**Product**
A hydraulic power steering actuator for boats with a sterndrive. It takes oil from the engine's pump and adds force to the existing steering cable.

**Who needs it**
Engine and boat builders, and yards replacing worn units. Large drives are tiring to steer by cable alone.

**Must fit**
- Two in-line pivot bolts, 14 mm, entering from both sides; 48 mm across the actuator's pivot faces
- Steering lever, 25 mm thick, with a 3/8 x 2 inch clevis pin. The pin runs from 125 to 305 mm from the pivot bolts' line
- ABYC P-17 cable: 7/8-14 UNF coupler, end up to 5/8 inch thick, eye for a 3/8 inch pin, 315 to 543 mm from coupler to eye
- Inverted flare hoses: supply 11/16-18, return 5/8-18
- Open-centre pump, relief valve at 83 bar

**Targets**
- Push at least 7 kN, pull at least 5.5 kN
- Help starts below 250 N in the cable and ends when the helm stops
- At rest, the pump sees less than 12 bar
- Without oil pressure the cable still steers, with up to 2 kN by hand and at most 5 mm of lost motion
- Pressure walls bear 125 bar without yielding
- Length drawn in: at most 580 mm
- Mass: at most 7.5 kg

**Environment**
- Wet, salty bilge air, from -20 °C; oil up to 100 °C
- Tools get dropped on it: a small dent in the cylinder must not jam the steering

**Business**
- 4,000 a year
- Works cost at most 180 euros

**Maker**
A mid-sized marine hydraulics firm with machining, grinding, welding, tube work, presses, assembly and a paint line. Its suppliers cover castings, forgings, pressings, mouldings, springs, heat treatment, plating and catalogue hydraulic parts.

**Design reasoning**

**What the boat settles**

The force and the relief pressure set the bore. Pushing 7 kN at 8.3 MPa takes 843 mm² of piston. A 32 mm bore has 804 mm² and falls short, so I take 35 mm: 962 mm² gives 8.0 kN out. With a 16 mm rod, 761 mm² is left for pulling, or 6.3 kN.

The lever pin needs 180 mm of travel and the cable offers 228. A stroke of 206 mm covers the first and leaves 11 mm of cable at each end.

There are two load cases. With oil, 8 kN runs from the lever pin to the pivot bolts. Without oil, a hand's 2 kN passes through whatever senses the cable.

**A pivot ahead of the cylinder**

The lever pin comes within 125 mm of the pivot line. A cylinder pivoted at its far end can't do that, because its own stroke is longer. So the pivots sit ahead of the cylinder, on either side of the rod, and the barrel trails behind. The pivot axis crosses the rod's axis, so the rod's force doesn't tip the unit about its pivots.

Fully out, the lever pin is 361 mm from the cylinder's mounting. Taken as a pinned strut of that length, the 16 mm rod buckles at about 50 kN (π²EI/L²), six times the load.

**Letting the cable's casing work the valve**

The valve must feel the helm's effort. It could sit at the cable's eye, but then it and its hoses would travel 206 mm with the rod. The cable's casing pushes back with the same force and need hardly move. I screw the casing to a guide tube that slides 1.5 mm each way, and that movement shifts the valve. The valve stays on the bracket and feeds the cylinder through rigid lines.

The valve unit is 198 mm long. In line behind the cylinder it would make the actuator about 716 mm long, against 580 allowed. It therefore lies beside the barrel, as does the rear of the guide tube.

A boss on the tube carries a ball stud. The 16 mm ball sits between two hardened cups in a sleeve, and the sleeve moves the spool. At full travel the sleeve meets the adapter, or its plug meets a spacer. These steel and iron stops carry the 2 kN, and the spool doesn't.

The ball is 70 mm off the tube's axis, which matters when the spring pushes the tube back. With two guide bushes 36 mm apart acting alone, the tube would stick if friction passed 36 / (2 x 70) = 0.26. PTFE-lined bushes, at about 0.1, stay clear of that.

**Spool and helm feel**

At rest all four spool edges are 1.1 mm open, so the pump's oil returns freely. A shift of 1.5 mm closes two edges with 0.4 mm of overlap and opens the others to 2.6 mm. A ramp 0.7 mm long and 0.08 mm deep at each edge makes the pressure build gradually.

One spring centres the spool from both sides through two washers. It has 2 mm wire, a 16 mm mean diameter and three working coils, hence 13 N/mm. Compressed from 21 to 14 mm, it holds about 91 N. From 23 mm it would hold 117 N, and help would start only at about 253 N.

**Two tubes, one inside the other**

A single tube would need a line to its far end, and its honed bore would also be its outside skin. I put a 35 x 38 mm liner in a 40 x 43 mm barrel. The 1 mm gap carries oil to the blind end, so both ports sit in the head, and a small dent stops short of the running bore. The liner is welded only at the head. Its far end can grow, and three dimples in the barrel centre it.

A screwed cylinder could be opened for service, but it needs tube thick enough to thread. The cost aim decides for resistance seam welds through plain laps in 1.5 mm tube. The price is that the piston's seal can't be replaced.

**Holding the cylinder**

Two stepped pins join the head to the bracket's ears. Their 8 mm ends carry 4 kN each: 80 MPa in shear, and about 280 MPa in bending at the root (4 kN x 3.65 mm / 52 mm³). That calls for 42CrMo4. An 11 mm shank spreads the load in the iron ear, and a split pin beyond each pin keeps it in.

**Making the pieces at 4,000 a year**

- Bracket, tube boss and adapter are sand-cast ductile iron, with draft and with stock on the machined faces. Machining the bracket from solid would waste most of the block.
- The valve housing is cast iron. Its passages are all straight drillings, closed by expander plugs, so the casting needs no cores for them.
- The head is forged S355, because it has to be welded. The clevis is forged C45.
- Barrel and liner are cut from tube; the liner is honed. The rod is C45, ground and chromed. The guide tube is 42CrMo4, ground and chromed ahead of its thread.
- Spool, ball cups and pivot bushings are case-hardened and ground. Cap, plug, spacer and tube washer are turned from bar.
- The lines are 4.76 mm steel tube, bent at one radius of 13 mm.

Bronze bushes, seals, snap ring, flare nuts, expander plugs, split pins, screws and the grease nipple are bought, and their seats follow catalogue sizes.

**Order of assembly**

1. Clamp the piston on the rod. Weld the liner to the head and the cap to the barrel.
2. Press in the rod bush, slide in piston and rod, add the barrel and make the last weld with the piston at mid stroke. Press the dimples. The rod seal goes in after cooling.
3. Seat the ball stud in its boss, load the adapter, then add spring, spool and housing.
4. Bolt the valve loosely to the bracket, lay in the lines, pin the cylinder and tighten the flare nuts.
5. Screw on the clevis, then fit the guide tube. Once it slides freely, tighten the valve's bolt and the pinch bolt.
6. Proof test and paint, with chrome, fits and threads masked.

**Check against the brief**

- Lever travel: met. The pin runs from 113 to 319 mm from the pivot line.
- Cable: met, 326 to 532 mm. The other connections follow the sizes given.
- Force: met, 8.0 kN out and 6.3 kN in, before seal friction.
- Start of help below 250 N: met by estimate. Its end when the helm stops: to be tested. The spring holds 91 N. Friction is estimated at 60 N in the seals and boot, and the tube's guide can add 59 N (2 x 0.1 x 151 x 70 / 36). The ramps throttle only after 0.4 mm, which adds 5 N of spring and 2 N of guide: 217 N in all. Only 31 N (91 - 60) is left to centre the spool against the guide and the cable, so the end of help must be tested with this spring.
- Less than 12 bar at rest: to be tested.
- Steering without oil: lost motion isn't yet shown to be met. With the head held fast it is about 3.9 mm (3.0 in the valve, 0.2 at the cups, 0.3 as the tube tilts in its bushes, 0.4 at the pins), plus any play on the boat's pivot bolts. But the cable lies 43 mm to one side of the trunnion pins' axis, so two degrees of rocking can add 1.5 mm (43 x tan 2°) and pass the 5 mm allowed. The clamping described below must stop that. Strength at 2 kN is to be tested: if the bushes alone hold the tube, its thread beside the lock nut bends at about 315 MPa (2000 x 70 / 443). S355 would yield at 355. Steering needs more margin than that, so the tube is 42CrMo4, quenched and tempered to yield above 650 MPa, which costs more. Effort is to be tested: no check valve joins return to supply, so displaced oil must go round through the pump's circuit. If steering then takes more than the hand's 2 kN, the housing needs such a valve.
- 125 bar: the tube walls meet it, with 185 MPa in the barrel at its weld bands and 189 MPa in the liner's groove, against 355. Welds, dimples and valve housing are to be tested.
- Length: met, 518 mm. Mass: met, 6.4 kg.
- Dents: met for those less than 1 mm deep, where the gap lies behind the barrel. At the three dimples the barrel touches the liner, so a blow there is to be tested.
- Salt air and temperature: to be tested. The guide tube is chromed where it slides, because paint 0.05 mm thick would fill the 0.1 mm of play in its bushes.
- Cost: not costed. Seam welds, stock tube, drilled passages, near-shape castings and catalogue parts serve it.

I accept two more weak spots, but not the third. Helm feel comes from the spring alone, since no oil pressure acts back on the spool. The tube has only one guide. The cylinder can rock a degree or two on its pins until the head meets the bracket, and the lines have to flex with it. Steel tube flexed so often can crack and spray hot oil, so the head must also be clamped fast to the bracket, and its hold tested at full thrust. That need is missed. The pins leave the head 0.1 mm of play along the rod, and stopping it by friction on both flats would take a squeeze of 27 kN (8.0 / (2 x 0.15)). A seat in the bracket, and bolts along the rod that draw the head onto it, have to be worked out. The pivot bolts still let the unit follow the lever.

The model below still has the rocking head. I hold its release until that is changed.

design.py (build123d, millimetres) builds the pieces and their assembly, and ends with product, the parts list, where each made piece names the folder of its shop programs. Its other words: bodies: what moves as one, the first standing still; joins: how the copies of a body hold; joints: a tree, each at 0 in the pose drawn; holds_by: the pair that keeps a setting, or hand, or load; flexible: thin and springy; stops: copies that meet at the end of a range; followers: pushed along until they touch; springs: their two ends; order: each copy with the way it comes from, and how far; show: about six seconds of the product at work; stands: false if it is held, hung or bolted down; mounted: what a wall, door or bench holds; along: threaded on before the wire is fixed; part_of: the larger machine; in_place: wound, tied or threaded where it sits; yearly: how many are made in a year; spec: the ratings, loads, sizes and flows of such a product; tolerances: datums, sizes and fits that matter, by piece. Part 1 of 2:

FILE: design.py
"""Sterndrive power steering actuator: a double-wall cylinder and a cable-worked spool valve on one pivot bracket."""
from math import cos, radians, sin, sqrt, tan

from build123d import *


# Stations (_AT) run along the rod from the trunnion axis. Round pieces and castings are built with Z along the rod.
AXIS_HEIGHT = 109
PIVOT_ROLL, VALVE_ROLL, CLEVIS_ROLL = 35, 15, -10
DRAFT, FORGE_DRAFT, STOCK, SAND_STOCK, BLEND = 1.5, 3.5, 1.5, 2.5, 2
STROKE, VALVE_TRAVEL = 206, 1.5
CABLE_REACH = 429  # from coupler to eye of a standard (ABYC P-17) steering cable at mid travel

# Threads: major diameter, pitch
CABLE_THREAD = 22.2, 25.4 / 14  # 7/8-14 UNF, for the steering cable's coupler nut
LINE_THREAD = 9.5, 25.4 / 24  # 3/8-24 UNF, SAE J512 inverted flare for 3/16 inch tube
SUPPLY_THREAD = 17.45, 25.4 / 18  # 11/16-18 UNS inverted flare hose port
RETURN_THREAD = 15.9, 25.4 / 18  # 5/8-18 UNF inverted flare hose port
M5, M6, M8, M10, M12, M14, M20 = (5, 0.8), (6, 1), (8, 1.25), (10, 1.5), (12, 1.25), (14, 2), (20, 1.5)

# SAE J512 seats: shank diameter and length, bore, diameters of the cone's foot and tip, and the lip under it
SEAT_ANGLE, LINE_SEAT, HOSE_SEAT = 42, (5.5, 3.5, 3, 7, 3.6, 0.5), (8, 5, 5.5, 13, 7, 1.5)
PORT_DEPTH, PORT_TAPPED, HOSE_DEPTH, HOSE_TAPPED = 10, 8, 15, 11
FLARE_D, FLARE_T, FLARE_DEPTH = LINE_SEAT[3], 1.8, PORT_DEPTH - LINE_SEAT[5]  # a double flare; its thickness along the tube

# Cylinder
BARREL_D, BARREL_BORE, BARREL_AT, BARREL_L = 43, 40, -279, 261
BAND_D, BAND_L = 42.8, 6
DIMPLE_Z, DIMPLE_BALL, DIMPLE_ANGLES = 23, 16, (30, 150, 270)
LINER_D, BORE, LINER_AT, LINER_END, LINER_GROOVE = 38, 35, BARREL_AT + 12, -30, (37.4, 5)
COLLAR_D, CAP_L = 41, 15
LAP_D, LAP_L, CAP_NOSE, CAP_TOP, CAP_ROOM, CAP_FLOOR = BARREL_BORE - 0.1, 6.5, 33, 13, 24, 6
HEAD_AT, HEAD_PARTING, HEAD_D, PORT_FACE = BARREL_AT + BARREL_L, -5, 56, 7
HEAD_SIDES, HEAD_FLAT, FLAT_AT = (-24.5, 21.5), 20.5, -14
HEAD_PORTS = [(-16.5, 10.5), (-16.5, -10.5)]  # blind end, rod end
SPIGOT_D, SPIGOT_TAPER, SPIGOT_ROOT = 8, 30, 2  # the end of a trunnion pin that lies in the head
HEAD_FACE, HEAD_RIM, RIM_BORE = PORT_FACE, 1.5 * SPIGOT_D, 28  # the gland ends level with the ports; a rim round it takes the spigots' thrust
PORT_STEP = [(-10, -25), (-10, -15, 11), (-5, 0, 11), (-10, 15, 11), (-10, 25)]  # the rim ends clear of a spanner on the flare nuts, and 1.5 d from the spigots
HEAD_SEAT, HEAD_NOSE = HEAD_AT - LAP_L, -41
PASSAGE_D, PASSAGE_LEAN, FEED_D, FEED_AT = 3.5, 11.5, 4, -27.2
ROD_D, ROD_PLAY, ROD_BUSH_D, ROD_BUSH_AT, ROD_BUSH_L = 16, 0.06, 18, -32, 25  # the rod is f7 once it is chromed
GLAND_D, SCRAPER_L, RING_GROOVE, BACKUP_BORE, BACKUP_L, SEAL_D, SEAL_L, SEAL_ROOM = 24, 4, (25.2, 1.3), 16.2, 2, 22, 5, 5.7
RING_AT = HEAD_FACE - SCRAPER_L - RING_GROOVE[1]
BACKUP_AT, PISTON_AT = RING_AT - BACKUP_L, BARREL_AT + CAP_TOP
PISTON_L, PISTON_HUB, PISTON_GROOVE, PISTON_RING = HEAD_NOSE - PISTON_AT - STROKE, (22, 1.5), (27.2, 4.2), (12.4, 13, 2)
ROD_AT, ROD_THREADED, ROD_PILOT, ROD_STUD, ROD_RELIEF, ROD_FLATS = PISTON_AT - 14, 17, 16, 18, (10.2, 2.5), (14, 46, 58)

# Clevis: X along the rod from the hub's face, Z along its pins
CLEVIS_AT, HUB_H, FORK_H, FORK_GAP = 62, 10.5, 22, 26  # a 3/8 x 2 inch lever pin clears the fork with its cotter hole
FORK_ROOT, SHOULDER, LEVER_X, JAW_R = 49, 54, 93, 15
LEVER_HOLE, CLEVIS_PIN, PIN_GRIP, PIN_L = 9.7, 9.5, 30.5, 35  # 3/8 inch clevis pins
CABLE_X, TIP_R, TIP_FLOOR, TIP_BACK, TIP_SIDE, JAW_FLOOR = 149, 12.5, -47.5, 130, 18, -27
PIN_SEAT, PIN_SEAT_D = -43.5, 15
CABLE_SOCKET = 16.5  # for the largest standard cable end, 5/8 inch
CLEVIS_EDGE, CLEVIS_PAD = 2, (13, 10.5)
ROD_L, CLEVIS_HOLE = CLEVIS_AT + ROD_PILOT + ROD_STUD - ROD_AT, (ROD_PILOT + ROD_STUD + 3, ROD_PILOT + ROD_STUD + 6)

# Bracket
PARTING, EAR_W, EAR_TOP, EAR_GAP, BARREL_GAP, STEP_END = 13.5, 30, 49, HEAD_FLAT + 0.2, 24, 25
GAP_END = HEAD_RIM + 0.3  # stops the cylinder's rocking before the barrel meets the tube washer
EAR_AT, STEP_TOP = {1: -13, -1: -17.5}, {1: 32, -1: 37}  # upper and lower ear
PIVOT_AT, PAD_TOP, PAD_UNDER, PAD_SIDE, PAD_END, WALL_SIDE, WALL_AT, WALL_FOOT = 42, 24, 11.5, -15, 60, 46, 7, -21
PAD_RELIEF = [(-1.5, 4), (-1.5, 26.5, 5.5), (PAD_SIDE - 6, 40.5)]  # room for a line
BUSHING_D, PIVOT_D, BUSHING_L, BUSHING_GROOVE, LOCK_PIN_D = 21, 14, 12, (18.5, 3.9), 3.5
TRUNNION_D, TRUNNION_FLOOR, COTTER_Z, COTTER_D, COTTER_HOLE = 11, 14, 42.5, 3.2, 3.2
COTTER_LEGS = [(-5, 5, -20.9), (-5, -5, -20.9)]  # bent down astride the barrel
TRUNNION_L, PULLER = 26.8, (8, 11)  # tapped and drilled depth
TUBE_XY, TUBE_GUIDE, TUBE_GUIDE_D = (30, -32), (-2, 48), 33
GUIDE_BUSH_D, GUIDE_BUSH_L = 25.4, 12.7  # 7/8 x 1 x 1/2 inch
ARM_AT, ARM_END, ARM_R, ARM_L, ARM_HOLE, ARM_SEATS, WEB_END = -7, 18, 13, 38, 15.5, (35, 30), 49

# Guide tube and its boss; parallel to the barrel, with the cylinder centred on its trunnions
TUBE_AT, TUBE_L, TUBE_BORE, TUBE_THREADED = CLEVIS_AT + CABLE_X + STROKE / 2 - CABLE_REACH, 302, 16.2, 74
TUBE_FLATS = 20, 262, 274  # for a spanner, while the cable's coupler nut is tightened
JAM_NUT = 28.6, 11  # 1-1/8 inch across flats, and its height
BOSS_AT, BOSS_L, BOSS_D, WASHER_D, WASHER_BORE, WASHER_L = -96, 30, 34, 40, 22.5, 9
BALL_AT, EYE_D, EYE_SEAT = -80, 25, 27
TUBE_OVER_VALVE, EYE = (65, 25), (-24, 14)  # along and beside the ball stud; the eye's ends, from the tube's axis

# Valve: X along the ball stud, Z = 0 between the flanges
FLANGE_AT, BOLT_X, FLANGE_R, BOLT_EAR_R, ADAPTER_FLANGE, HOUSING_FLANGE = -115, 30, 20, 7.5, 11, 14
BOLT_HOLE, BOLT_SEAT = 9, 16
ADAPTER_D, ADAPTER_L, BALL_Z = 33, ARM_AT - FLANGE_AT, BALL_AT - FLANGE_AT
PINCH_X, PINCH_Z, PINCH_R, PINCH_H, PINCH_SEAT = -14, 90, 10, 13, 17
SLIT_W, SLIT_SAW, SLIT_X, SLIT_Z, ADAPTER_TAPPED = 2, 50, -29.5, 99, 36
NIPPLE_Z, NIPPLE_X, NIPPLE_BOSS, NIPPLE_TAPPED = 66, -20.5, 12, 8
BLOCK_W, BLOCK_Y, BLOCK_Z, RIB_X, NECK_D, NOSE_D, HOUSING_L = 44, (-34, 23), (-75, -21.5), (-20, 9), 34, 26, 83
DUST_CAP_D, DUST_CAP_L = 22, 7
CAP_BORE, CAP_SEAT_L, DUST_CAP_BORE, VENT_D = 19, 4, 17, 2  # the spool's end runs clear into the dust cap
CLIP_W, CLIP_T, CLIP_ARC = 26, 0.4, 300
CLIP_WINDOW, SADDLE_T, SADDLE_W, BOOT_D, BOOT_BORE, BOOT_H = 21.2, 1.5, 26, 18, 15, 28
SADDLE_R, CLIP_R = (ADAPTER_D + SADDLE_T) / 2, (ADAPTER_D + SADDLE_T - 0.3) / 2  # the clip's ends press on the adapter
BALL_D, STUD_NECK, STUD_CONE, STUD_D, STUD_TAPER, STUD_HOLE = 16, 10, (11, 23), 16, 1 / 10, (16, 19)
TAPER_Z, STUD_L, STUD_GRIP = TUBE_OVER_VALVE[0] + EYE[0] - 1, TUBE_OVER_VALVE[0] + EYE[1] - 1.5, 0.02
SEAT_D, SEAT_HOLE, SEAT_FACE, SEAT_BACK, SEAT_SPRING = 18.3, 7, 6, 11, 0.7
SLEEVE_WINDOW, ADAPTER_WINDOW = (17, BALL_Z - 2.3), (20, BALL_Z - 0.8)  # set back so that the ball passes its seat
SLEEVE_D, SLEEVE_BORE, SLEEVE_HOLE, SLEEVE_FLOOR, SLEEVE_THREADED = 24, 18.5, 6, 4, 13
SLEEVE_FLAT = 11.2  # lets grease by, which would otherwise lock the sleeve at its stop
SPACER_D, SPACER_BORE, SPACER_L, PLUG_FLANGE, PLUG_NOSE = 29, 15, 4, 4, 14
SLEEVE_Z, SLEEVE_END = SPACER_L / 2 + VALVE_TRAVEL + PLUG_FLANGE, BALL_Z + SEAT_BACK + SLEEVE_FLOOR
PLUG_CORE, PLUG_THREADED, PLUG_HOLE, PLUG_TIP = 17.6, (SLEEVE_Z + 3, SLEEVE_Z + 10.5), (15, 18), BALL_Z - SEAT_BACK - SEAT_SPRING
SPANNER_HOLES = [(2.5, (x, 0, SLEEVE_Z - PLUG_FLANGE), (0, 0, 1), 2.2) for x in (-9, 9)]
CHAMBER_D, CHAMBER_Z, LEAD_IN, THRUST_L, STEM_D = 21, -20, 0.6, 2, 10
SPRING_D, SPRING_WIRE, SPRING_COILS, SPRING_FREE = 18, 2, 3, 21
SPRING_L = -SPACER_L / 2 - CHAMBER_Z - 2 * THRUST_L
SPOOL_D, SPOOL_PLAY, SPOOL_WAIST, SPOOL_END, SPOOL_HOLE = 16, 0.02, 11, -78.5, 6.5
SUPPLY_Z, MID_LAND, END_LAND, UNDERLAP, GALLERY_D = -52.5, 1.5, 11, 1.1, 21
RAMP_L, RAMP_DROP = 0.7, 0.08  # a shallow ramp on each metering edge builds the pressure gradually
RETURN_Z, BYPASS_Z, BYPASS_Y = SUPPLY_Z + 22, SUPPLY_Z - 14.5, 16.5
RING_W, RING_DEPTH = 2.7, 1.7  # groove for O-rings of 2 mm cord
SPOOL_RING_Z, NOSE_RING_Z = SUPPLY_Z + 28.5, SUPPLY_Z - 20.5
WORK_PORTS = [(13, -22), (-13, -22)]  # blind end, rod end
WORK_Z = [SUPPLY_Z + side * (MID_LAND + END_LAND) / 2 for side in (1, -1)]
OIL_HOLE, HOSE_HOLE, OIL_PLUG_D, OIL_PLUG_L, OIL_PLUG_DEPTH, OIL_PLUG_R = 4, 5, 5, 5.5, 6, 34.5
GALLERIES = [(SUPPLY_Z - MID_LAND - UNDERLAP, SUPPLY_Z + MID_LAND + UNDERLAP),
             (SUPPLY_Z + END_LAND - UNDERLAP, RETURN_Z + 2.8), (BYPASS_Z - 2.5, SUPPLY_Z - END_LAND + UNDERLAP)]

# Lines: corners across the pivot axis, along it, and along the rod
LINE_D, LINE_WALL, LINE_BEND = 4.76, 0.7, 13
LINE_TURNS = [(40, -222), (45, -222)]
LINE_RUNS = [[(-46.5, 0, 17), (-47.5, -4, -12), (-62.5, -19, -31), (-62, -23, -55), (-51, -32, -77), (-56.5, -40, -220)],
             [(-58, -18, 22), (-54.5, -23, -12), (-66, -35, -28), (-65.5, -62, -217)]]

CYLINDER = Pos(0, 0, AXIS_HEIGHT) * Plane.YZ.location
ROLL = Rot(Z=PIVOT_ROLL)
TUBE_IN_BRACKET = ROLL * Pos(*TUBE_XY) * Rot(Z=VALVE_ROLL)
VALVE_IN_BRACKET = TUBE_IN_BRACKET * Pos(-TUBE_OVER_VALVE[0], -TUBE_OVER_VALVE[1])
PIVOT, TUBE, VALVE = CYLINDER * ROLL, CYLINDER * TUBE_IN_BRACKET, CYLINDER * VALVE_IN_BRACKET * Pos(Z=FLANGE_AT)
CLEVIS = Pos(CLEVIS_AT, 0, AXIS_HEIGHT) * Rot(X=CLEVIS_ROLL)
UP, DOWN = (Align.CENTER, Align.CENTER, Align.MIN), (Align.CENTER, Align.CENTER, Align.MAX)


def outline(*corners, plane=Plane.XY):
    """A polygon; a third number rounds that corner."""
    with BuildSketch(plane) as sketch:
        Polygon(*[c[:2] for c in corners], align=None)
        for x, y, radius in (c for c in corners if len(c) == 3):
            fillet(sketch.vertices().sort_by_distance((x, y, 0))[0], radius)
    return sketch.sketch.face()


def half(*corners):
    """Half the section of a round piece, from (diameter, z); a third number chamfers that corner."""
    with BuildSketch(Plane.XZ) as sketch:
        Polygon(*[(c[0] / 2, c[1]) for c in corners], align=None)
        for d, z, size in (c for c in corners if len(c) == 3):
            chamfer(sketch.vertices().sort_by_distance((d / 2, z, 0))[0], size)
    return sketch.sketch.face()


def rod(d, start, way, length):
    return Solid.make_cylinder(d / 2, length, Plane(start, z_dir=way))


def drilled(d, start, way, depth, angle=140):
    """A blind hole with the drill's point."""
    point = Solid.make_cone(d / 2, 0, d / 2 / tan(radians(angle / 2)), Plane(Vector(start) + Vector(way).normalized() * depth, z_dir=way))
    return rod(d, start, way, depth).fuse(point)


def drawn(face, way, draft=DRAFT):
    """A face of the parting, drawn out with draft."""
    plane = Plane(face.center(), z_dir=face.normal_at())
    solid = plane.location * Solid.extrude_taper(plane.to_local_coords(face), (0, 0, Vector(way).length), draft)
    return solid if (solid.center() - plane.origin).dot(Vector(way)) > 0 else solid.mirror(plane)


def core_d(thread):
    """The tap drill."""
    return round((thread[0] - thread[1]) * 20) / 20


def cone(d0, d1):
    """The height of a flare's cone between two diameters."""
    return (d0 - d1) / 2 / tan(radians(SEAT_ANGLE))


def flare_port(thread, tapped, depth, seat, mouth, way):
    """The thread, and under it the hole that a brass seat is pressed into."""
    steps = (thread[0], tapped), (core_d(thread), depth), (seat[0], depth + seat[1] + 1)
    return Part() + [rod(d, Vector(mouth) - Vector(way) * 2, way, length + 2) for d, length in steps]


def line_port(mouth, way):
    return flare_port(LINE_THREAD, PORT_TAPPED, PORT_DEPTH, LINE_SEAT, mouth, way)


def spanner_flats(across, z0, z1):
    return [Pos(0, side * (across / 2 + 5), z0) * Solid.make_box(30, 10, z1 - z0, Plane((-15, -5, 0))) for side in (1, -1)]


def hollow_edges(part):
    """The inside corners of a casting."""
    def hollow(edge, faces):
        a, b = (face.normal_at(edge @ 0.5) for face in faces)
        return a.get_angle(b) > 12 and part.is_inside(edge @ 0.5 + (a - b).normalized() * 0.2)
    sides = {edge: [face for face in part.faces() if edge in face.edges()] for edge in part.edges()}
    return ShapeList(edge for edge, faces in sides.items() if len(faces) == 2 and hollow(edge, faces)).sort_by(Axis.X)


def slab(z0, z1, reach=60):
    """The room between two stations, with draft from the parting Y = 0."""
    lean = reach * tan(radians(DRAFT))
    side = outline((0, z0), (reach, z0 + lean), (reach, z1 - lean), (0, z1), (-reach, z1 - lean), (-reach, z0 + lean), plane=Plane.YZ.offset(-reach))
    return Solid.extrude(side, (2 * reach, 0, 0))


def make_ring(d, bore, length, edge=0):
    with BuildPart() as ring:
        Cylinder(d / 2, length, align=UP)
        Hole(bore / 2)
        if edge:
            chamfer(ring.edges().filter_by(GeomType.CIRCLE).group_by(SortBy.RADIUS)[-1], edge)
    return ring.part


# Cylinder

def barrel_tube():
    with BuildPart() as tube:
        revolve(half((BARREL_BORE, 0), (BAND_D, 0, 0.3), (BAND_D, BAND_L), (BARREL_D, BAND_L + 0.2), (BARREL_D, BARREL_L - BAND_L - 0.2),
                     (BAND_D, BARREL_L - BAND_L), (BAND_D, BARREL_L, 0.3), (BARREL_BORE, BARREL_L)), Axis.Z)
    return tube.part


def make_barrel():
    """Three dimples are pressed into the liner's groove: they centre and steady its free end."""
    wall = (BARREL_D - BARREL_BORE) / 2
    punches = [Rot(Z=a) * Pos((LINER_GROOVE[0] + DIMPLE_BALL) / 2 + wall, 0, DIMPLE_Z) for a in DIMPLE_ANGLES]
    with BuildPart() as barrel:
        with Locations(*punches):
            Sphere(DIMPLE_BALL / 2 + wall)
        Cylinder((BARREL_BORE + wall) / 2, BARREL_L, align=UP, mode=Mode.INTERSECT)
        add(barrel_tube())
        with Locations(*punches):
            Sphere(DIMPLE_BALL / 2, mode=Mode.SUBTRACT)
    return barrel.part


def make_liner():
    length = LINER_END - LINER_AT
    with BuildPart() as liner:
        revolve(half((BORE, 1.6), (BORE + 1.2, 0), (LINER_D, 0), (LINER_D, length), (BORE, length)), Axis.Z)
        with Locations((0, 0, BARREL_AT + DIMPLE_Z - LINER_AT - LINER_GROOVE[1] / 2)):
            add(make_ring(LINER_D + 1, *LINER_GROOVE), mode=Mode.SUBTRACT)
    return liner.part


def make_end_cap():
    """Z = 0 on the barrel's end. Its nose stops the piston and leaves the liner free; oil from the gap round the liner enters by the cross hole."""
    with BuildPart() as cap:
        revolve(half((0, -CAP_L), (COLLAR_D, -CAP_L), (COLLAR_D, 0), (LAP_D, 0), (LAP_D, LAP_L, 0.4), (CAP_NOSE, LAP_L), (CAP_NOSE, CAP_TOP, 0.5),
                     (CAP_ROOM, CAP_TOP), (CAP_ROOM, CAP_FLOOR - CAP_L), (0, CAP_FLOOR - CAP_L)), Axis.Z)
        fillet(cap.edges().sort_by(Axis.Z)[0], 1.5)
        with Locations((0, 0, (LAP_L + CAP_TOP) / 2)):
            Cylinder(FEED_D / 2, COLLAR_D, rotation=(0, 90, 0), mode=Mode.SUBTRACT)
    return cap.part


def head_forging():
    lean = tan(radians(FORGE_DRAFT))
    top, tail, stub = HEAD_RIM + STOCK, HEAD_NOSE - STOCK, COLLAR_D + 2
    with BuildPart() as forging:
        with BuildSketch(Plane.XY.offset(HEAD_PARTING)) as block:
            with Locations((sum(HEAD_SIDES) / 2, 0)):
                Rectangle(HEAD_SIDES[1] - HEAD_SIDES[0], 2 * (HEAD_FLAT + STOCK + 1))
        extrude(block.sketch, 50, both=True, taper=FORGE_DRAFT)
        revolve(half((0, tail), (stub - 2 * lean * (HEAD_AT - tail), tail), (stub, HEAD_AT), (HEAD_D, HEAD_PARTING),
                     (HEAD_D - 2 * lean * (top - HEAD_PARTING), top), (0, top)), Axis.Z, mode=Mode.INTERSECT)
    return forging.part


def head_passages():
    """Mouth, way, diameter and depth of the drillings from the two ports, and of the one that feeds the gap round the liner."""
    floor, lean = PORT_FACE - PORT_DEPTH, radians(PASSAGE_LEAN)
    outward = [Vector(*port).normalized() for port in HEAD_PORTS]
    feed = outward[0] * LINER_D / 2 + Vector(0, 0, FEED_AT), -outward[0], FEED_D, 5
    return [*[(Vector(*port, floor), -way * sin(lean) - Vector(0, 0, cos(lean)), PASSAGE_D, round((floor - end) / cos(lean)))
              for port, way, end in zip(HEAD_PORTS, outward, (FEED_AT + 1, HEAD_NOSE - 2))], feed]

def make_head():
    """The liner is welded on its nose, and the barrel on the lap behind that. The gland steps down, so that the rod seal passes the ring's groove without touching."""
    nose_d, floor = BORE - 0.05, BACKUP_AT - SEAL_ROOM
    with BuildPart() as head:
        add(head_forging())
        revolve(half((ROD_BUSH_D, HEAD_NOSE), (nose_d, HEAD_NOSE, 0.8), (nose_d, LINER_END), (LINER_D, LINER_END), (LINER_D, HEAD_SEAT), (LAP_D, HEAD_SEAT, 0.4),
                     (LAP_D, HEAD_AT), (80, HEAD_AT), (80, HEAD_RIM), (RIM_BORE, HEAD_RIM, 0.3), (RIM_BORE, HEAD_FACE), (GLAND_D, HEAD_FACE, 0.3), (GLAND_D, BACKUP_AT),
                     (SEAL_D + 0.8, BACKUP_AT), (SEAL_D, BACKUP_AT - 1.1), (SEAL_D, floor), (ROD_BUSH_D, floor, 0.4)), Axis.Z, mode=Mode.INTERSECT)
        add(rod(RING_GROOVE[0], (0, 0, RING_AT), (0, 0, 1), RING_GROOVE[1]), mode=Mode.SUBTRACT)
        extrude(outline(*PORT_STEP, (-HEAD_D, PORT_STEP[-1][1]), (-HEAD_D, PORT_STEP[0][1]), plane=Plane.XY.offset(PORT_FACE)), HEAD_RIM, dir=(0, 0, 1), mode=Mode.SUBTRACT)
        for side in (1, -1):
            with Locations((0, side * (HEAD_FLAT + 5), FLAT_AT)):
                Box(80, 10, 40, align=UP, mode=Mode.SUBTRACT)
            add(rod(SPIGOT_D, (0, side * TRUNNION_FLOOR, 0), (0, side, 0), 20), mode=Mode.SUBTRACT)
        add([line_port((*port, PORT_FACE), (0, 0, -1)) for port in HEAD_PORTS], mode=Mode.SUBTRACT)
        add([drilled(d, mouth - way, way, depth + 1, 118) for mouth, way, d, depth in head_passages()], mode=Mode.SUBTRACT)
    return head.part


def make_backup_washer():
    """It takes the rod seal's thrust to the snap ring, and is close enough on the rod that the seal can't extrude."""
    return make_ring(GLAND_D - 0.1, BACKUP_BORE, BACKUP_L)

def make_rod():
    """Piston and clevis are drawn against its shoulders. Its full diameter goes on into the clevis, and takes the bending off the thread."""
    d, piston, clevis, (relief_d, relief_l) = ROD_D - ROD_PLAY, PISTON_AT + PISTON_L - ROD_AT, ROD_L - ROD_STUD, ROD_RELIEF
    with BuildPart() as piston_rod:
        revolve(half((0, 0), (M10[0], 0, 1), (M10[0], piston), (d, piston, 0.2), (d, clevis - 0.8), (d - 0.6, clevis), (relief_d, clevis), (relief_d, clevis + relief_l),
                     (M12[0], clevis + relief_l), (M12[0], ROD_L, 0.9), (0, ROD_L)), Axis.Z)
        add(spanner_flats(ROD_FLATS[0], ROD_FLATS[1] - ROD_AT, ROD_FLATS[2] - ROD_AT), mode=Mode.SUBTRACT)
    return piston_rod.part


def make_piston():
    d, bore, face, (ring_d, ring_z, ring_w) = BORE - 0.15, M10[0] + 0.1, PISTON_L - PISTON_HUB[1], PISTON_RING
    with BuildPart() as piston:
        revolve(half((bore, 0), (d, 0, 0.8), (d, face, 0.8), (PISTON_HUB[0], face), (PISTON_HUB[0], PISTON_L), (bore, PISTON_L, 0.3)), Axis.Z)
        with Locations((0, 0, (face - PISTON_GROOVE[1]) / 2)):
            add(make_ring(BORE, *PISTON_GROOVE), mode=Mode.SUBTRACT)
        with Locations((0, 0, ring_z)):
            Cylinder(ring_d / 2, ring_w, mode=Mode.SUBTRACT)
    return piston.part


def clevis_plan():
    """The lower jaw and its arm, seen along the pins."""
    tip, cable_y = CABLE_X + TIP_R, TUBE_XY[0]
    return [(-LEVER_X, -JAW_R), (LEVER_X + 9, -JAW_R, JAW_R), (tip, cable_y - 6, 10), (tip, cable_y + TIP_R, TIP_R), (TIP_BACK + 5, cable_y + TIP_R, 7),
            (TIP_BACK - 1, TIP_SIDE - 0.5, 3.5), (LEVER_X + 12, JAW_R, 50), (-LEVER_X, JAW_R)]


def clevis_forging():
    """The dies close along Y and leave a ridge along the jaws."""
    gap, jaw_end, end = FORK_GAP / 2, LEVER_X + JAW_R + 9, CABLE_X + TIP_R + 9
    side = outline((-STOCK - 1, -HUB_H), (SHOULDER, -FORK_H, 30), (LEVER_X + 13, -FORK_H, 7), (TIP_BACK - 10, TIP_FLOOR, 6), (end, TIP_FLOOR), (end, -gap),
                   (FORK_ROOT, -gap, 4), (FORK_ROOT, gap, 4), (jaw_end, gap), (jaw_end, FORK_H), (SHOULDER, FORK_H, 30), (-STOCK - 1, HUB_H), plane=Plane.XZ)
    with BuildPart() as forging:
        add([drawn(side, (0, depth, 0), FORGE_DRAFT) for depth in (45, -18)])
        with BuildPart(mode=Mode.INTERSECT):
            with BuildSketch():
                SlotCenterToCenter(2 * LEVER_X, 2 * JAW_R)
            extrude(amount=60)
            extrude(outline(*clevis_plan()), -60)
        fillet([e for e in forging.edges() if all(abs((e @ t).Y) < 1e-4 for t in (0, 0.5, 1))], 10)
        flanks = [e for f in forging.faces() if abs(f.normal_at().Z) < 1e-4 and f.center().X > 0 and abs(f.center().X - FORK_ROOT) > 1 for e in f.edges()]
        fillet([e for e in flanks if flanks.count(e) == 1 and e.center().X > 0], CLEVIS_EDGE)
        with BuildSketch(Plane.XZ.offset(JAW_R - 1)):
            with Locations((CLEVIS_PAD[0], 0)):
                Circle(CLEVIS_PAD[1] / 2)
        extrude(amount=2, taper=10)
    return forging.part


def make_clevis():
    cable_y, cable_z = TUBE_XY
    with BuildPart() as clevis:
        add(clevis_forging())
        split(bisect_by=Plane.YZ)
        add([rod(d, (0, 0, 0), (1, 0, 0), depth) for d, depth in ((ROD_D, ROD_PILOT), (M12[0], CLEVIS_HOLE[0]))], mode=Mode.SUBTRACT)
        add(drilled(core_d(M12), (0, 0, 0), (1, 0, 0), CLEVIS_HOLE[1]), mode=Mode.SUBTRACT)
        with Locations((LEVER_X, TIP_SIDE, JAW_FLOOR)):
            Box(80, 40, 30, align=(Align.MIN, Align.MAX, Align.MAX), mode=Mode.SUBTRACT)
        with Locations((LEVER_X, 0), (CABLE_X, cable_y)):
            Hole(LEVER_HOLE / 2)
        add(rod(CABLE_SOCKET, (TIP_BACK - 5, cable_y, cable_z), (1, 0, 0), 60), mode=Mode.SUBTRACT)
        add(rod(PIN_SEAT_D, (CABLE_X, cable_y, PIN_SEAT), (0, 0, -1), 9), mode=Mode.SUBTRACT)
    return clevis.part


# Bracket

def bracket_casting():
    """Parted across the rod: ears and valve arm lie in the cope, the pivot pads in the drag."""
    parting = Plane.XY.offset(PARTING)
    tube, valve, w = TUBE_IN_BRACKET.position, VALVE_IN_BRACKET.position, EAR_W / 2
    with BuildPart() as casting:
        with BuildPart():
            frame = ROLL * outline((PAD_SIDE, PAD_UNDER, 3), (21, PAD_UNDER, 5), (21, -PAD_UNDER, 5), (PAD_SIDE, -PAD_UNDER, 3), (PAD_SIDE, -PAD_TOP, 3),
                                   (18.5, -PAD_TOP, 3), (23, WALL_FOOT, 5), (WALL_SIDE - 8, WALL_FOOT), (WALL_SIDE, PAD_TOP, 10), (PAD_SIDE, PAD_TOP, 3), plane=parting)
            add(drawn(frame, (0, 0, PAD_END + 1 - PARTING), 1))
            plan = outline((-30, 0), (WALL_SIDE + 2, 0), (WALL_SIDE + 2, 21), (18.5, PAD_END, 7), (PAD_SIDE + 0.5, PAD_END, 3), (PAD_SIDE - 0.6, 36), (-30, 36), plane=Plane.XZ)
            extrude(ROLL * plan, 40, both=True, mode=Mode.INTERSECT)
            between = ROLL * outline((0, PAD_UNDER), (0, -PAD_UNDER), (WALL_SIDE, -PAD_UNDER), (WALL_SIDE, PAD_UNDER), plane=parting)
            add(drawn(between, (0, 0, PAD_END), -1).split(Plane.XY.offset(WEB_END)), mode=Mode.SUBTRACT)
        wall = ROLL * outline((30, WALL_FOOT), (WALL_SIDE - 8, WALL_FOOT), (WALL_SIDE, PAD_TOP, 10), (19.5, PAD_TOP), (19.5, 15), (30, 8), plane=parting)
        add(drawn(wall, (0, 0, WALL_AT - PARTING)))
        for side, end in EAR_AT.items():
            under = side * (EAR_GAP - SAND_STOCK)
            with BuildPart():
                add(drawn(outline((-w, under), (w, under), (w, side * EAR_TOP, 3), (-w, side * EAR_TOP, 3), plane=parting), (0, 0, end - PARTING)))
                add(drawn(outline((-w, under), (w, under), (w, side * STEP_TOP[side], 3), (-w, side * STEP_TOP[side], 3), plane=parting), (0, 0, STEP_END - PARTING)))
                extrude(outline((-w - 1, end + 0.2, 4), (-w - 1, 40), (w + 1, 40), (w + 1, end + 0.2, 12), plane=Plane.XZ), 60, both=True, mode=Mode.INTERSECT)
        with BuildSketch(parting) as guide:
            with Locations((tube.X, tube.Y)):
                Circle(TUBE_GUIDE_D / 2)
        with BuildSketch(parting) as arm:  # carries the valve
            with Locations((valve.X, valve.Y)):
                SlotCenterPoint((1, ARM_L / 2), (0, 0), 2 * ARM_R)
        for sketch, ends in ((guide, TUBE_GUIDE), (arm, (ARM_AT - SAND_STOCK, ARM_END + SAND_STOCK))):
            add([drawn(sketch.sketch.face(), (0, 0, end - PARTING)) for end in ends])
    return casting.part


def make_bracket():
    tube, valve = TUBE_IN_BRACKET.position, VALVE_IN_BRACKET.position
    with BuildPart() as bracket:
        add(bracket_casting())
        with Locations((0, 0, GAP_END)):
            Box(EAR_W + 6, 2 * EAR_GAP, 40, align=DOWN, mode=Mode.SUBTRACT)
        with Locations((0, 0, EAR_AT[1])):
            Box(EAR_W + 6, 2 * BARREL_GAP, 10, align=DOWN, mode=Mode.SUBTRACT)
        relief = outline(*PAD_RELIEF, (PAD_RELIEF[2][0], PAD_RELIEF[0][1]), plane=Plane.XZ.offset(-PAD_UNDER + 1))
        extrude(ROLL * relief, 15, dir=(ROLL * Pos(0, 1, 0)).position, mode=Mode.SUBTRACT)
        Cylinder(TRUNNION_D / 2, 200, rotation=(90, 0, 0), mode=Mode.SUBTRACT)
        with Locations((0, COTTER_Z), (0, -COTTER_Z)):
            Hole(COTTER_HOLE / 2)
        with Locations((tube.X, tube.Y)):
            Hole(GUIDE_BUSH_D / 2)
        with Locations((valve.X, valve.Y)):
            Hole(ARM_HOLE / 2)
        add([rod(d, (valve.X, valve.Y, z), (0, 0, way), 5) for d, z, way in zip(ARM_SEATS, (ARM_AT, ARM_END), (-1, 1))], mode=Mode.SUBTRACT)
        add(ROLL * rod(BUSHING_D, (0, -50, PIVOT_AT), (0, 1, 0), 100), mode=Mode.SUBTRACT)
        add([ROLL * rod(LOCK_PIN_D, (0, side * (PAD_TOP - BUSHING_L / 2), PIVOT_AT), (-1, 0, 0), 30) for side in (1, -1)], mode=Mode.SUBTRACT)
    return bracket.part


def make_bushing():
    d = BUSHING_D + 0.05
    with BuildPart() as bushing:
        revolve(half((PIVOT_D, 0, 0.5), (d, 0, 0.8), (d, BUSHING_L, 0.8), (PIVOT_D, BUSHING_L, 0.5)), Axis.Z)
        with Locations((0, 0, (BUSHING_L - BUSHING_GROOVE[1]) / 2)):
            add(make_ring(d + 1, *BUSHING_GROOVE), mode=Mode.SUBTRACT)
    return bushing.part


def make_trunnion_pin():
    """Its spigot widens inside the ear, through a rounded root. The tapped hole takes a puller screw."""
    d, spigot, length, root = TRUNNION_D - 0.05, SPIGOT_D - 0.05, TRUNNION_L, EAR_GAP - TRUNNION_FLOOR + 0.5
    with BuildPart() as pin:
        profile = half((0, 0), (spigot, 0, 0.6), (spigot, root), (d, root + (d - spigot) / 2 / tan(radians(SPIGOT_TAPER))), (d, length, 0.8), (0, length))
        revolve(profile.fillet_2d(SPIGOT_ROOT, profile.vertices().sort_by_distance((spigot / 2, 0, root))[:1]), Axis.Z)
        add([rod(M5[0], (0, 0, length), (0, 0, -1), PULLER[0]), drilled(core_d(M5), (0, 0, length), (0, 0, -1), PULLER[1])], mode=Mode.SUBTRACT)
    return pin.part


# Cable guide

def make_guide_tube():
    d = CABLE_THREAD[0]
    with BuildPart() as tube:
        revolve(half((TUBE_BORE, 0, 0.4), (d, 0, 1.2), (d, TUBE_L, 0.5), (TUBE_BORE, TUBE_L, 0.4)), Axis.Z)
        add(spanner_flats(*TUBE_FLATS), mode=Mode.SUBTRACT)
    return tube.part


def boss_casting():
    """Z = 0 on the ball stud's axis, which lies in the parting."""
    beside, top = TUBE_OVER_VALVE[1], EYE[1] + STOCK
    with BuildPart() as casting:
        with BuildSketch() as hub:
            Circle(BOSS_D / 2)
        extrude(hub.sketch, BOSS_AT + BOSS_L + STOCK - BALL_AT, taper=1)
        extrude(hub.sketch, BOSS_AT - BALL_AT, taper=1)
        fillet(casting.edges().sort_by(Axis.Z)[0], 1.5)
        with BuildPart():
            with BuildSketch(Plane.YZ):
                SlotCenterToCenter(2 * beside, EYE_D)
            extrude(amount=30, both=True)
            plan = outline((top, 0), (top, -50), (EYE[0], -50), (EYE[0], -12, 3), (-10, -12), (-10, 0))
            add([drawn(plan, (0, 0, side * EYE_D)) for side in (1, -1)], mode=Mode.INTERSECT)
        fillet(hollow_edges(casting.solid()), BLEND)
    return casting.part


def taper_d(z):
    """The ball stud's taper, at z from the ball."""
    return STUD_D - (z - TAPER_Z) * STUD_TAPER


def make_tube_boss():
    along, beside = TUBE_OVER_VALVE
    with BuildPart() as boss:
        add(boss_casting())
        split(bisect_by=Plane.XY.offset(BOSS_AT + BOSS_L - BALL_AT), keep=Keep.BOTTOM)
        Hole(CABLE_THREAD[0] / 2)
        add(Solid.make_cone(*[(taper_d(TAPER_Z + z) - STUD_GRIP) / 2 for z in (0, 45)], 45, Plane((TAPER_Z - along, -beside, 0), z_dir=(1, 0, 0))), mode=Mode.SUBTRACT)
        add(rod(EYE_SEAT, (EYE[1], -beside, 0), (1, 0, 0), 5), mode=Mode.SUBTRACT)
    return boss.part


def make_tube_washer():
    return make_ring(WASHER_D, WASHER_BORE, WASHER_L, 0.8)


# Valve

def make_ball_stud(stock=0):
    """Z = 0 in the middle of the ball. A screw draws its taper into the tube boss, so it has neither shoulder nor play."""
    with BuildPart() as stud:
        with BuildSketch(Plane.XZ) as profile:
            Circle(BALL_D / 2 + stock)
            split(bisect_by=Plane.YZ)
            add(Plane.XZ.to_local_coords(half((0, 0), (STUD_NECK, 0), (STUD_NECK, STUD_CONE[0]), (STUD_D, STUD_CONE[1]), (STUD_D, TAPER_Z), (taper_d(STUD_L), STUD_L, 0.4), (0, STUD_L))))
            fillet(profile.vertices().sort_by_distance((STUD_NECK / 2, BALL_D / 2, 0))[0], 2)
        revolve(axis=Axis.Z)
        add([rod(M8[0], (0, 0, STUD_L), (0, 0, -1), STUD_HOLE[0]), drilled(core_d(M8), (0, 0, STUD_L), (0, 0, -1), STUD_HOLE[1])], mode=Mode.SUBTRACT)
    return stud.part


def make_ball_seat(stock=0):
    with BuildPart() as seat:
        revolve(half((SEAT_HOLE, SEAT_FACE), (SEAT_D, SEAT_FACE, 0.5), (SEAT_D, SEAT_BACK, 0.6), (SEAT_HOLE, SEAT_BACK)), Axis.Z)
        Sphere(BALL_D / 2 - stock, mode=Mode.SUBTRACT)
    return seat.part


def make_sleeve():
    d, floor, thread = SLEEVE_D - 0.08, SLEEVE_END - SLEEVE_FLOOR, SLEEVE_Z + SLEEVE_THREADED
    with BuildPart() as sleeve:
        revolve(half((M20[0], SLEEVE_Z), (d, SLEEVE_Z, 0.4), (d, SLEEVE_END, 0.8), (SLEEVE_HOLE, SLEEVE_END), (SLEEVE_HOLE, floor), (SLEEVE_BORE, floor),
                     (SLEEVE_BORE, thread), (M20[0], thread)), Axis.Z)
        add(rod(SLEEVE_WINDOW[0], (0, 0, SLEEVE_WINDOW[1]), (1, 0, 0), d), mode=Mode.SUBTRACT)
        with Locations((SLEEVE_FLAT + 1, 0, SLEEVE_WINDOW[1])):
            Box(2, d, SLEEVE_END, align=UP, mode=Mode.SUBTRACT)
    return sleeve.part


def make_adjuster_plug():
    """Tightened on the sleeve's end to 30 Nm by a pin spanner, with thread lock; the wave washer takes up the ball's wear. Its flange stops on the spacer."""
    nose, flange = -SPACER_L / 2, SLEEVE_Z - PLUG_FLANGE
    relief, thread = PLUG_THREADED
    with BuildPart() as plug:
        revolve(half((0, nose), (PLUG_NOSE, nose, 0.3), (PLUG_NOSE, flange), (SLEEVE_D - 0.8, flange, 0.4), (SLEEVE_D - 0.8, SLEEVE_Z), (PLUG_CORE, SLEEVE_Z), (PLUG_CORE, relief),
                     (M20[0], relief), (M20[0], thread), (PLUG_CORE, thread + 1.2), (PLUG_CORE, PLUG_TIP, 0.4), (0, PLUG_TIP)), Axis.Z)
        add([rod(M6[0], (0, 0, nose), (0, 0, 1), PLUG_HOLE[0]), drilled(core_d(M6), (0, 0, nose), (0, 0, 1), PLUG_HOLE[1])], mode=Mode.SUBTRACT)
        add([drilled(*hole, 118) for hole in SPANNER_HOLES], mode=Mode.SUBTRACT)
    return plug.part


def make_spacer():
    return make_ring(SPACER_D - 0.05, SPACER_BORE, SPACER_L, 0.4)


def spool_waists():
    """The corners of both waists, with a ramp on each of the four metering edges."""
    d = SPOOL_D - SPOOL_PLAY
    ramp = d - 2 * RAMP_DROP
    return [[(d, z0), (ramp, z0 + RAMP_L), (SPOOL_WAIST, z0 + RAMP_L), (SPOOL_WAIST, z1 - RAMP_L), (ramp, z1 - RAMP_L), (d, z1)]
            for z0, z1 in ((SUPPLY_Z - END_LAND, SUPPLY_Z - MID_LAND), (SUPPLY_Z + MID_LAND, SUPPLY_Z + END_LAND))]


def make_spool():
    d, (first, second) = SPOOL_D - SPOOL_PLAY, spool_waists()
    with BuildPart() as spool:
        revolve(half((SPOOL_HOLE, SPOOL_END), (d, SPOOL_END, 0.8), *first, *second, (d, CHAMBER_Z, 0.3), (STEM_D, CHAMBER_Z), (STEM_D, -SPACER_L / 2, 0.3), (SPOOL_HOLE, -SPACER_L / 2)), Axis.Z)
        with Locations((0, 0, SPOOL_RING_Z - RING_W / 2)):
            add(make_ring(d + 1, SPOOL_D - 2 * RING_DEPTH, RING_W), mode=Mode.SUBTRACT)
    return spool.part

def flange(z0, z1):
    """The two-bolt flange of adapter and housing."""
    with BuildPart() as plate:
        with BuildSketch(Plane.XY.offset(z0)):
            reach = BOLT_X * FLANGE_R / (FLANGE_R - BOLT_EAR_R)
            rise = FLANGE_R / sqrt(1 - (FLANGE_R / reach) ** 2)
            add(outline((reach, 0, BOLT_EAR_R), (0, rise, FLANGE_R), (-reach, 0, BOLT_EAR_R), (0, -rise, FLANGE_R)))
        extrude(amount=z1 - z0)
        add(slab(z0, z1), mode=Mode.INTERSECT)
    return plate.part


def neck(d, foot, end):
    """Half the section of a barrel that blends into its flange."""
    return outline((0, 0), (FLANGE_R - 0.5, 0), (FLANGE_R - 0.5, foot), (d / 2, foot, BLEND), (d / 2, end), (0, end), plane=Plane.XZ)


def adapter_casting():
    with BuildPart() as casting:
        revolve(neck(ADAPTER_D, ADAPTER_FLANGE - 0.7, ADAPTER_L + SAND_STOCK), Axis.Z)
        add(slab(-SAND_STOCK, ADAPTER_L + SAND_STOCK), mode=Mode.INTERSECT)
        add(flange(-SAND_STOCK, ADAPTER_FLANGE))
        with BuildSketch(Plane.XZ) as lug:
            with Locations((PINCH_X, PINCH_Z)):
                Circle(PINCH_R)
            Polygon((PINCH_X - 5, PINCH_Z - 8), (PINCH_X - 5, PINCH_Z + 8), (-4, PINCH_Z + 14), (-4, PINCH_Z - 19), align=None)
            make_hull()
        extrude(lug.sketch, PINCH_H + STOCK, both=True, taper=DRAFT)
        with Locations(Pos(NIPPLE_X, 0, NIPPLE_Z) * Rot(Y=90)):
            add(Solid.revolve(half((0, -0.2), (NIPPLE_BOSS, 0.2), (NIPPLE_BOSS + 4, 8), (0, 8)), 360, Axis.Z))
    return casting.part

def make_adapter():
    with BuildPart() as adapter:
        add(adapter_casting())
        Cylinder(2 * BOLT_X, ADAPTER_L, align=UP, mode=Mode.INTERSECT)
        revolve(half((0, 0), (SPACER_D, 0), (SPACER_D, SPACER_L / 2), (SLEEVE_D, SPACER_L / 2), (SLEEVE_D, SLEEVE_END + VALVE_TRAVEL), (core_d(M14), SLEEVE_END + VALVE_TRAVEL),
                     (core_d(M14), ADAPTER_L - ADAPTER_TAPPED), (M14[0], ADAPTER_L - ADAPTER_TAPPED), (M14[0], ADAPTER_L), (0, ADAPTER_L)), Axis.Z, mode=Mode.SUBTRACT)
        with Locations((BOLT_X, 0), (-BOLT_X, 0)):
            Cylinder(M8[0] / 2, ADAPTER_FLANGE + 1, align=UP, mode=Mode.SUBTRACT)
        add(rod(ADAPTER_WINDOW[0], (0, 0, ADAPTER_WINDOW[1]), (1, 0, 0), 30), mode=Mode.SUBTRACT)
        add([rod(M8[0], (PINCH_X, 0, PINCH_Z), (0, -1, 0), 30), rod(BOLT_HOLE, (PINCH_X, 0, PINCH_Z), (0, 1, 0), 30), rod(PINCH_SEAT, (PINCH_X, PINCH_H, PINCH_Z), (0, 1, 0), 10)], mode=Mode.SUBTRACT)
        with BuildSketch(Plane.XZ):
            SlotCenterPoint((SLIT_X, ADAPTER_L + 20), (SLIT_X, SLIT_Z), SLIT_SAW)
        extrude(amount=SLIT_W / 2, both=True, mode=Mode.SUBTRACT)
        add([rod(core_d(M6), (0, 0, NIPPLE_Z), (-1, 0, 0), 30), rod(M6[0], (NIPPLE_X + NIPPLE_TAPPED, 0, NIPPLE_Z), (-1, 0, 0), 10)], mode=Mode.SUBTRACT)
    return adapter.part


def housing_casting():
    """Parted on Y = 0: the port block lies on one side, the rib of the return gallery on the other."""
    z0, z1, w, step = BLOCK_Z[0] - 0.5, BLOCK_Z[1] + 0.5, BLOCK_W / 2, RETURN_Z - 7
    ports = outline((-w, z0, 4), (w, z0, 4), (w, step - 2, 4), (13, step + 2, 4), (13, z1 + 3, 4), (-13, z1 + 3, 4), (-13, step + 2, 4), (-w, step - 2, 4), plane=Plane.XZ)
    rib = outline((RIB_X[0], z0, 6), (RIB_X[1], z0, 6), (RIB_X[1], z1, 6), (RIB_X[0], z1, 6), plane=Plane.XZ)
    with BuildPart() as casting:
        Cylinder(NOSE_D / 2, HOUSING_L + SAND_STOCK, align=DOWN)
        add(slab(-HOUSING_L - SAND_STOCK, SAND_STOCK), mode=Mode.INTERSECT)
        revolve(neck(NECK_D, -HOUSING_FLANGE - 1.3, BLOCK_Z[0] + 3), Axis.Z)
        add(flange(-HOUSING_FLANGE - 2, SAND_STOCK))
        with BuildPart():
            add(drawn(ports, (0, BLOCK_Y[0], 0), 1))
            for way in (Vector(*port).normalized() for port in WORK_PORTS):
                split(bisect_by=Plane(way * OIL_PLUG_R, z_dir=way), keep=Keep.BOTTOM)
        with BuildPart() as gallery:
            add(drawn(rib, (0, BLOCK_Y[1], 0), 1))
            fillet(gallery.faces().sort_by(Axis.Y)[-1].edges(), 4)
    return casting.part


def housing_drillings():
    """Diameter, mouth, way and depth of the oil passages; the last four are closed by expander plugs."""
    ports = [(Vector(*port, BLOCK_Z[0]), Vector(0, 0, 1), z + 1 - BLOCK_Z[0]) for port, z in zip(WORK_PORTS, WORK_Z)]
    hoses = [(Vector(0, BLOCK_Y[0], z), Vector(0, 1, 0), y - BLOCK_Y[0]) for z, y in ((SUPPLY_Z, -6), (RETURN_Z, BYPASS_Y + 0.5))]
    across = [(Vector(*port).normalized() * OIL_PLUG_R + Vector(0, 0, z), -Vector(*port).normalized(), OIL_PLUG_R - 5) for port, z in zip(WORK_PORTS, WORK_Z)]
    bypass = [(Vector(0, BLOCK_Y[0], BYPASS_Z), Vector(0, 1, 0), BYPASS_Y + 1 - BLOCK_Y[0]), (Vector(0, BYPASS_Y, BLOCK_Z[0]), Vector(0, 0, 1), RETURN_Z + 1 - BLOCK_Z[0])]
    return [(HOSE_HOLE, *hole) for hole in hoses] + [(OIL_HOLE, *hole) for hole in ports + across + bypass]


def make_valve_housing():
    with BuildPart() as housing:
        add(housing_casting())
        revolve(half((SPACER_D, 0), (90, 0), (90, -HOUSING_L), (CAP_BORE, -HOUSING_L), (CAP_BORE, CAP_SEAT_L + 1 - HOUSING_L), (SPOOL_D, CAP_SEAT_L + 1 - HOUSING_L),
                     (SPOOL_D, CHAMBER_Z, LEAD_IN), (CHAMBER_D, CHAMBER_Z), (CHAMBER_D, -SPACER_L / 2), (SPACER_D, -SPACER_L / 2)), Axis.Z, mode=Mode.INTERSECT)
        add([rod(GALLERY_D, (0, 0, z0), (0, 0, 1), z1 - z0) for z0, z1 in GALLERIES], mode=Mode.SUBTRACT)
        add(rod(SPOOL_D + 2 * RING_DEPTH, (0, 0, NOSE_RING_Z - RING_W / 2), (0, 0, 1), RING_W), mode=Mode.SUBTRACT)
        for x in (BOLT_X, -BOLT_X):
            add([rod(BOLT_HOLE, (x, 0, 0), (0, 0, -1), 20), rod(BOLT_SEAT, (x, 0, -HOUSING_FLANGE), (0, 0, -1), 3)], mode=Mode.SUBTRACT)
        add([line_port((*port, BLOCK_Z[0]), (0, 0, 1)) for port in WORK_PORTS], mode=Mode.SUBTRACT)
        add([flare_port(thread, HOSE_TAPPED, HOSE_DEPTH, HOSE_SEAT, (0, BLOCK_Y[0], z), (0, 1, 0)) for thread, z in ((SUPPLY_THREAD, SUPPLY_Z), (RETURN_THREAD, RETURN_Z))], mode=Mode.SUBTRACT)
        add([drilled(d, mouth - way * 2, way, depth + 2, 118) for d, mouth, way, depth in housing_drillings()], mode=Mode.SUBTRACT)
        add([drilled(OIL_PLUG_D, mouth - way * 2, way, OIL_PLUG_DEPTH + 2, 118) for _, mouth, way, _ in housing_drillings()[-4:]], mode=Mode.SUBTRACT)
    return housing.part


def flare_seat(shank, length, bore, foot, tip, lip):
    """Z = 0 on the port's floor."""
    d, top = shank * 1.005, lip + cone(foot, tip)
    with BuildPart() as seat:
        revolve(half((bore, -length), (d, -length, 0.4), (d, 0), (foot, 0), (foot, lip), (tip, top), (bore, top)), Axis.Z)
    return seat.part


def make_hose_seat():  # for 3/8 inch tube
    return flare_seat(*HOSE_SEAT)


def make_line_seat():  # for 3/16 inch tube
    return flare_seat(*LINE_SEAT)


def make_dust_cap():
    """Z = 0 on the housing's nose."""
    d, bore = CAP_BORE + 0.05, DUST_CAP_BORE
    with BuildPart() as cap:
        revolve(half((VENT_D, -DUST_CAP_L), (DUST_CAP_D, -DUST_CAP_L, 0.8), (DUST_CAP_D, -2, 0.3), (d, -2), (d, CAP_SEAT_L, 0.5), (bore, CAP_SEAT_L), (bore, 1 - DUST_CAP_L), (VENT_D, 1 - DUST_CAP_L)), Axis.Z)
    return cap.part


def boot_core():
    """The room that the adapter and the ball stud take in the boot."""
    with BuildPart() as core:
        Cylinder(ADAPTER_D / 2, 3 * CLIP_W, rotation=(0, 90, 0))
        Cylinder(BOOT_BORE / 2, BOOT_H, align=UP)
    return core.part


def make_boot():
    """A collar stretched over the ball stud, on a saddle that slides under the clip; Z runs along the stud from the ball."""
    with BuildPart() as boot:
        with Locations((0, 0, SADDLE_T / 2)):
            Cylinder(SADDLE_R, CLIP_W - 1, rotation=(0, 90, 0))
        Box(CLIP_W, SADDLE_W, BOOT_H, align=UP, mode=Mode.INTERSECT)
        Cylinder(BOOT_D / 2, BOOT_H, align=UP)
        add(boot_core(), mode=Mode.SUBTRACT)
    return boot.part


def make_boot_clip():
    """Sprung over the adapter; its window faces +X."""
    with BuildPart() as clip:
        with BuildSketch(Plane.XZ.rotated((0, 0, -CLIP_ARC / 2))):
            with Locations((CLIP_R + CLIP_T / 2, 0)):
                Rectangle(CLIP_T, CLIP_W)
        revolve(axis=Axis.Z, revolution_arc=CLIP_ARC)
        extrude(outline(*[(y * CLIP_WINDOW / 2, z * CLIP_WINDOW / 2) for y, z in ((1, 1), (-1, 1), (-1, -1), (1, -1))], plane=Plane.YZ), 30, mode=Mode.SUBTRACT)
    return clip.part


# Lines

def make_flare():
    """Z = 0 at its rim. It is drawn as the nut has pressed it on the seat."""
    bore, top = LINE_D - 2 * LINE_WALL, FLARE_T + cone(FLARE_D, LINE_D)
    with BuildPart() as flare:
        revolve(half((FLARE_D, 0), (FLARE_D, FLARE_T), (LINE_D, top), (bore, top), (bore, cone(FLARE_D, bore))), Axis.Z)
    return flare.part


def line_corners(n, spare=0):
    """From the back of one flare to the back of the other; spare is the length at each end that goes into the flare."""
    head = (ROLL.inverse() * Pos(*HEAD_PORTS[n])).position
    valve = (ROLL.inverse() * VALVE_IN_BRACKET * Pos(*WORK_PORTS[n])).position
    (front, back), depth = LINE_TURNS[n], FLARE_DEPTH - FLARE_T - cone(FLARE_D, LINE_D) + spare
    return [Vector(p) for p in ((head.X, head.Y, PORT_FACE - depth), (head.X, head.Y, front), *LINE_RUNS[n],
                                (valve.X, valve.Y, back), (valve.X, valve.Y, FLANGE_AT + BLOCK_Z[0] + depth))]


def bent_tube(corners):
    with BuildPart() as tube:
        with BuildLine() as path:
            FilletPolyline(*corners, radius=LINE_BEND)
        with BuildSketch(Plane(corners[0])):
            Circle(LINE_D / 2)
            Circle(LINE_D / 2 - LINE_WALL, mode=Mode.SUBTRACT)
        sweep(path=path.wire())
    return tube.part


def make_line(n):
    corners = line_corners(n)
    with BuildPart() as line:
        add(bent_tube(corners))
        back = Pos(Z=-FLARE_T - cone(FLARE_D, LINE_D))
        with Locations(Pos(corners[0]) * back, Pos(corners[-1]) * Rot(X=180) * back):
            add(make_flare())
    return line.part


def make_blind_end_line():
    return make_line(0)


def make_rod_end_line():
    return make_line(1)


# Bought parts

def hexagon(across, z0, z1):
    with BuildPart() as prism:
        with BuildSketch(Plane.XY.offset(z0)):
            RegularPolygon(across / 2, 6, major_radius=False)
        extrude(amount=z1 - z0)
        revolve(half((0, z0), (across * 0.97, z0), (across * 1.2, z0 + across / 15), (across * 1.2, z1 - across / 15), (across * 0.97, z1), (0, z1)), Axis.Z, mode=Mode.INTERSECT)
    return prism.part


def make_nut(d, across, height, insert=0):
    with BuildPart() as nut:
        add(hexagon(across, 0, height))
        if insert:
            Cylinder(across * 0.46, height + insert, align=UP)
        Hole(d / 2)
    return nut.part


def make_bolt(d, length, across, height):
    with BuildPart() as bolt:
        revolve(half((0, 0), (d, 0), (d, -length, 0.6), (0, -length)), Axis.Z)
        add(hexagon(across, 0, height))
    return bolt.part


def make_button_screw():
    with BuildPart() as screw:
        revolve(half((0, -16), (M8[0], -16, 0.6), (M8[0], 0), (17.8, 0), (17.8, 1.5), (13, 1.5), (13, 4.4), (0, 4.4)), Axis.Z)
        fillet(screw.edges().sort_by(Axis.Z)[-1], 2.8)
        with BuildSketch(Plane.XY.offset(4.4)):
            RegularPolygon(2.5, 6, major_radius=False)
        extrude(amount=-3, mode=Mode.SUBTRACT)
    return screw.part
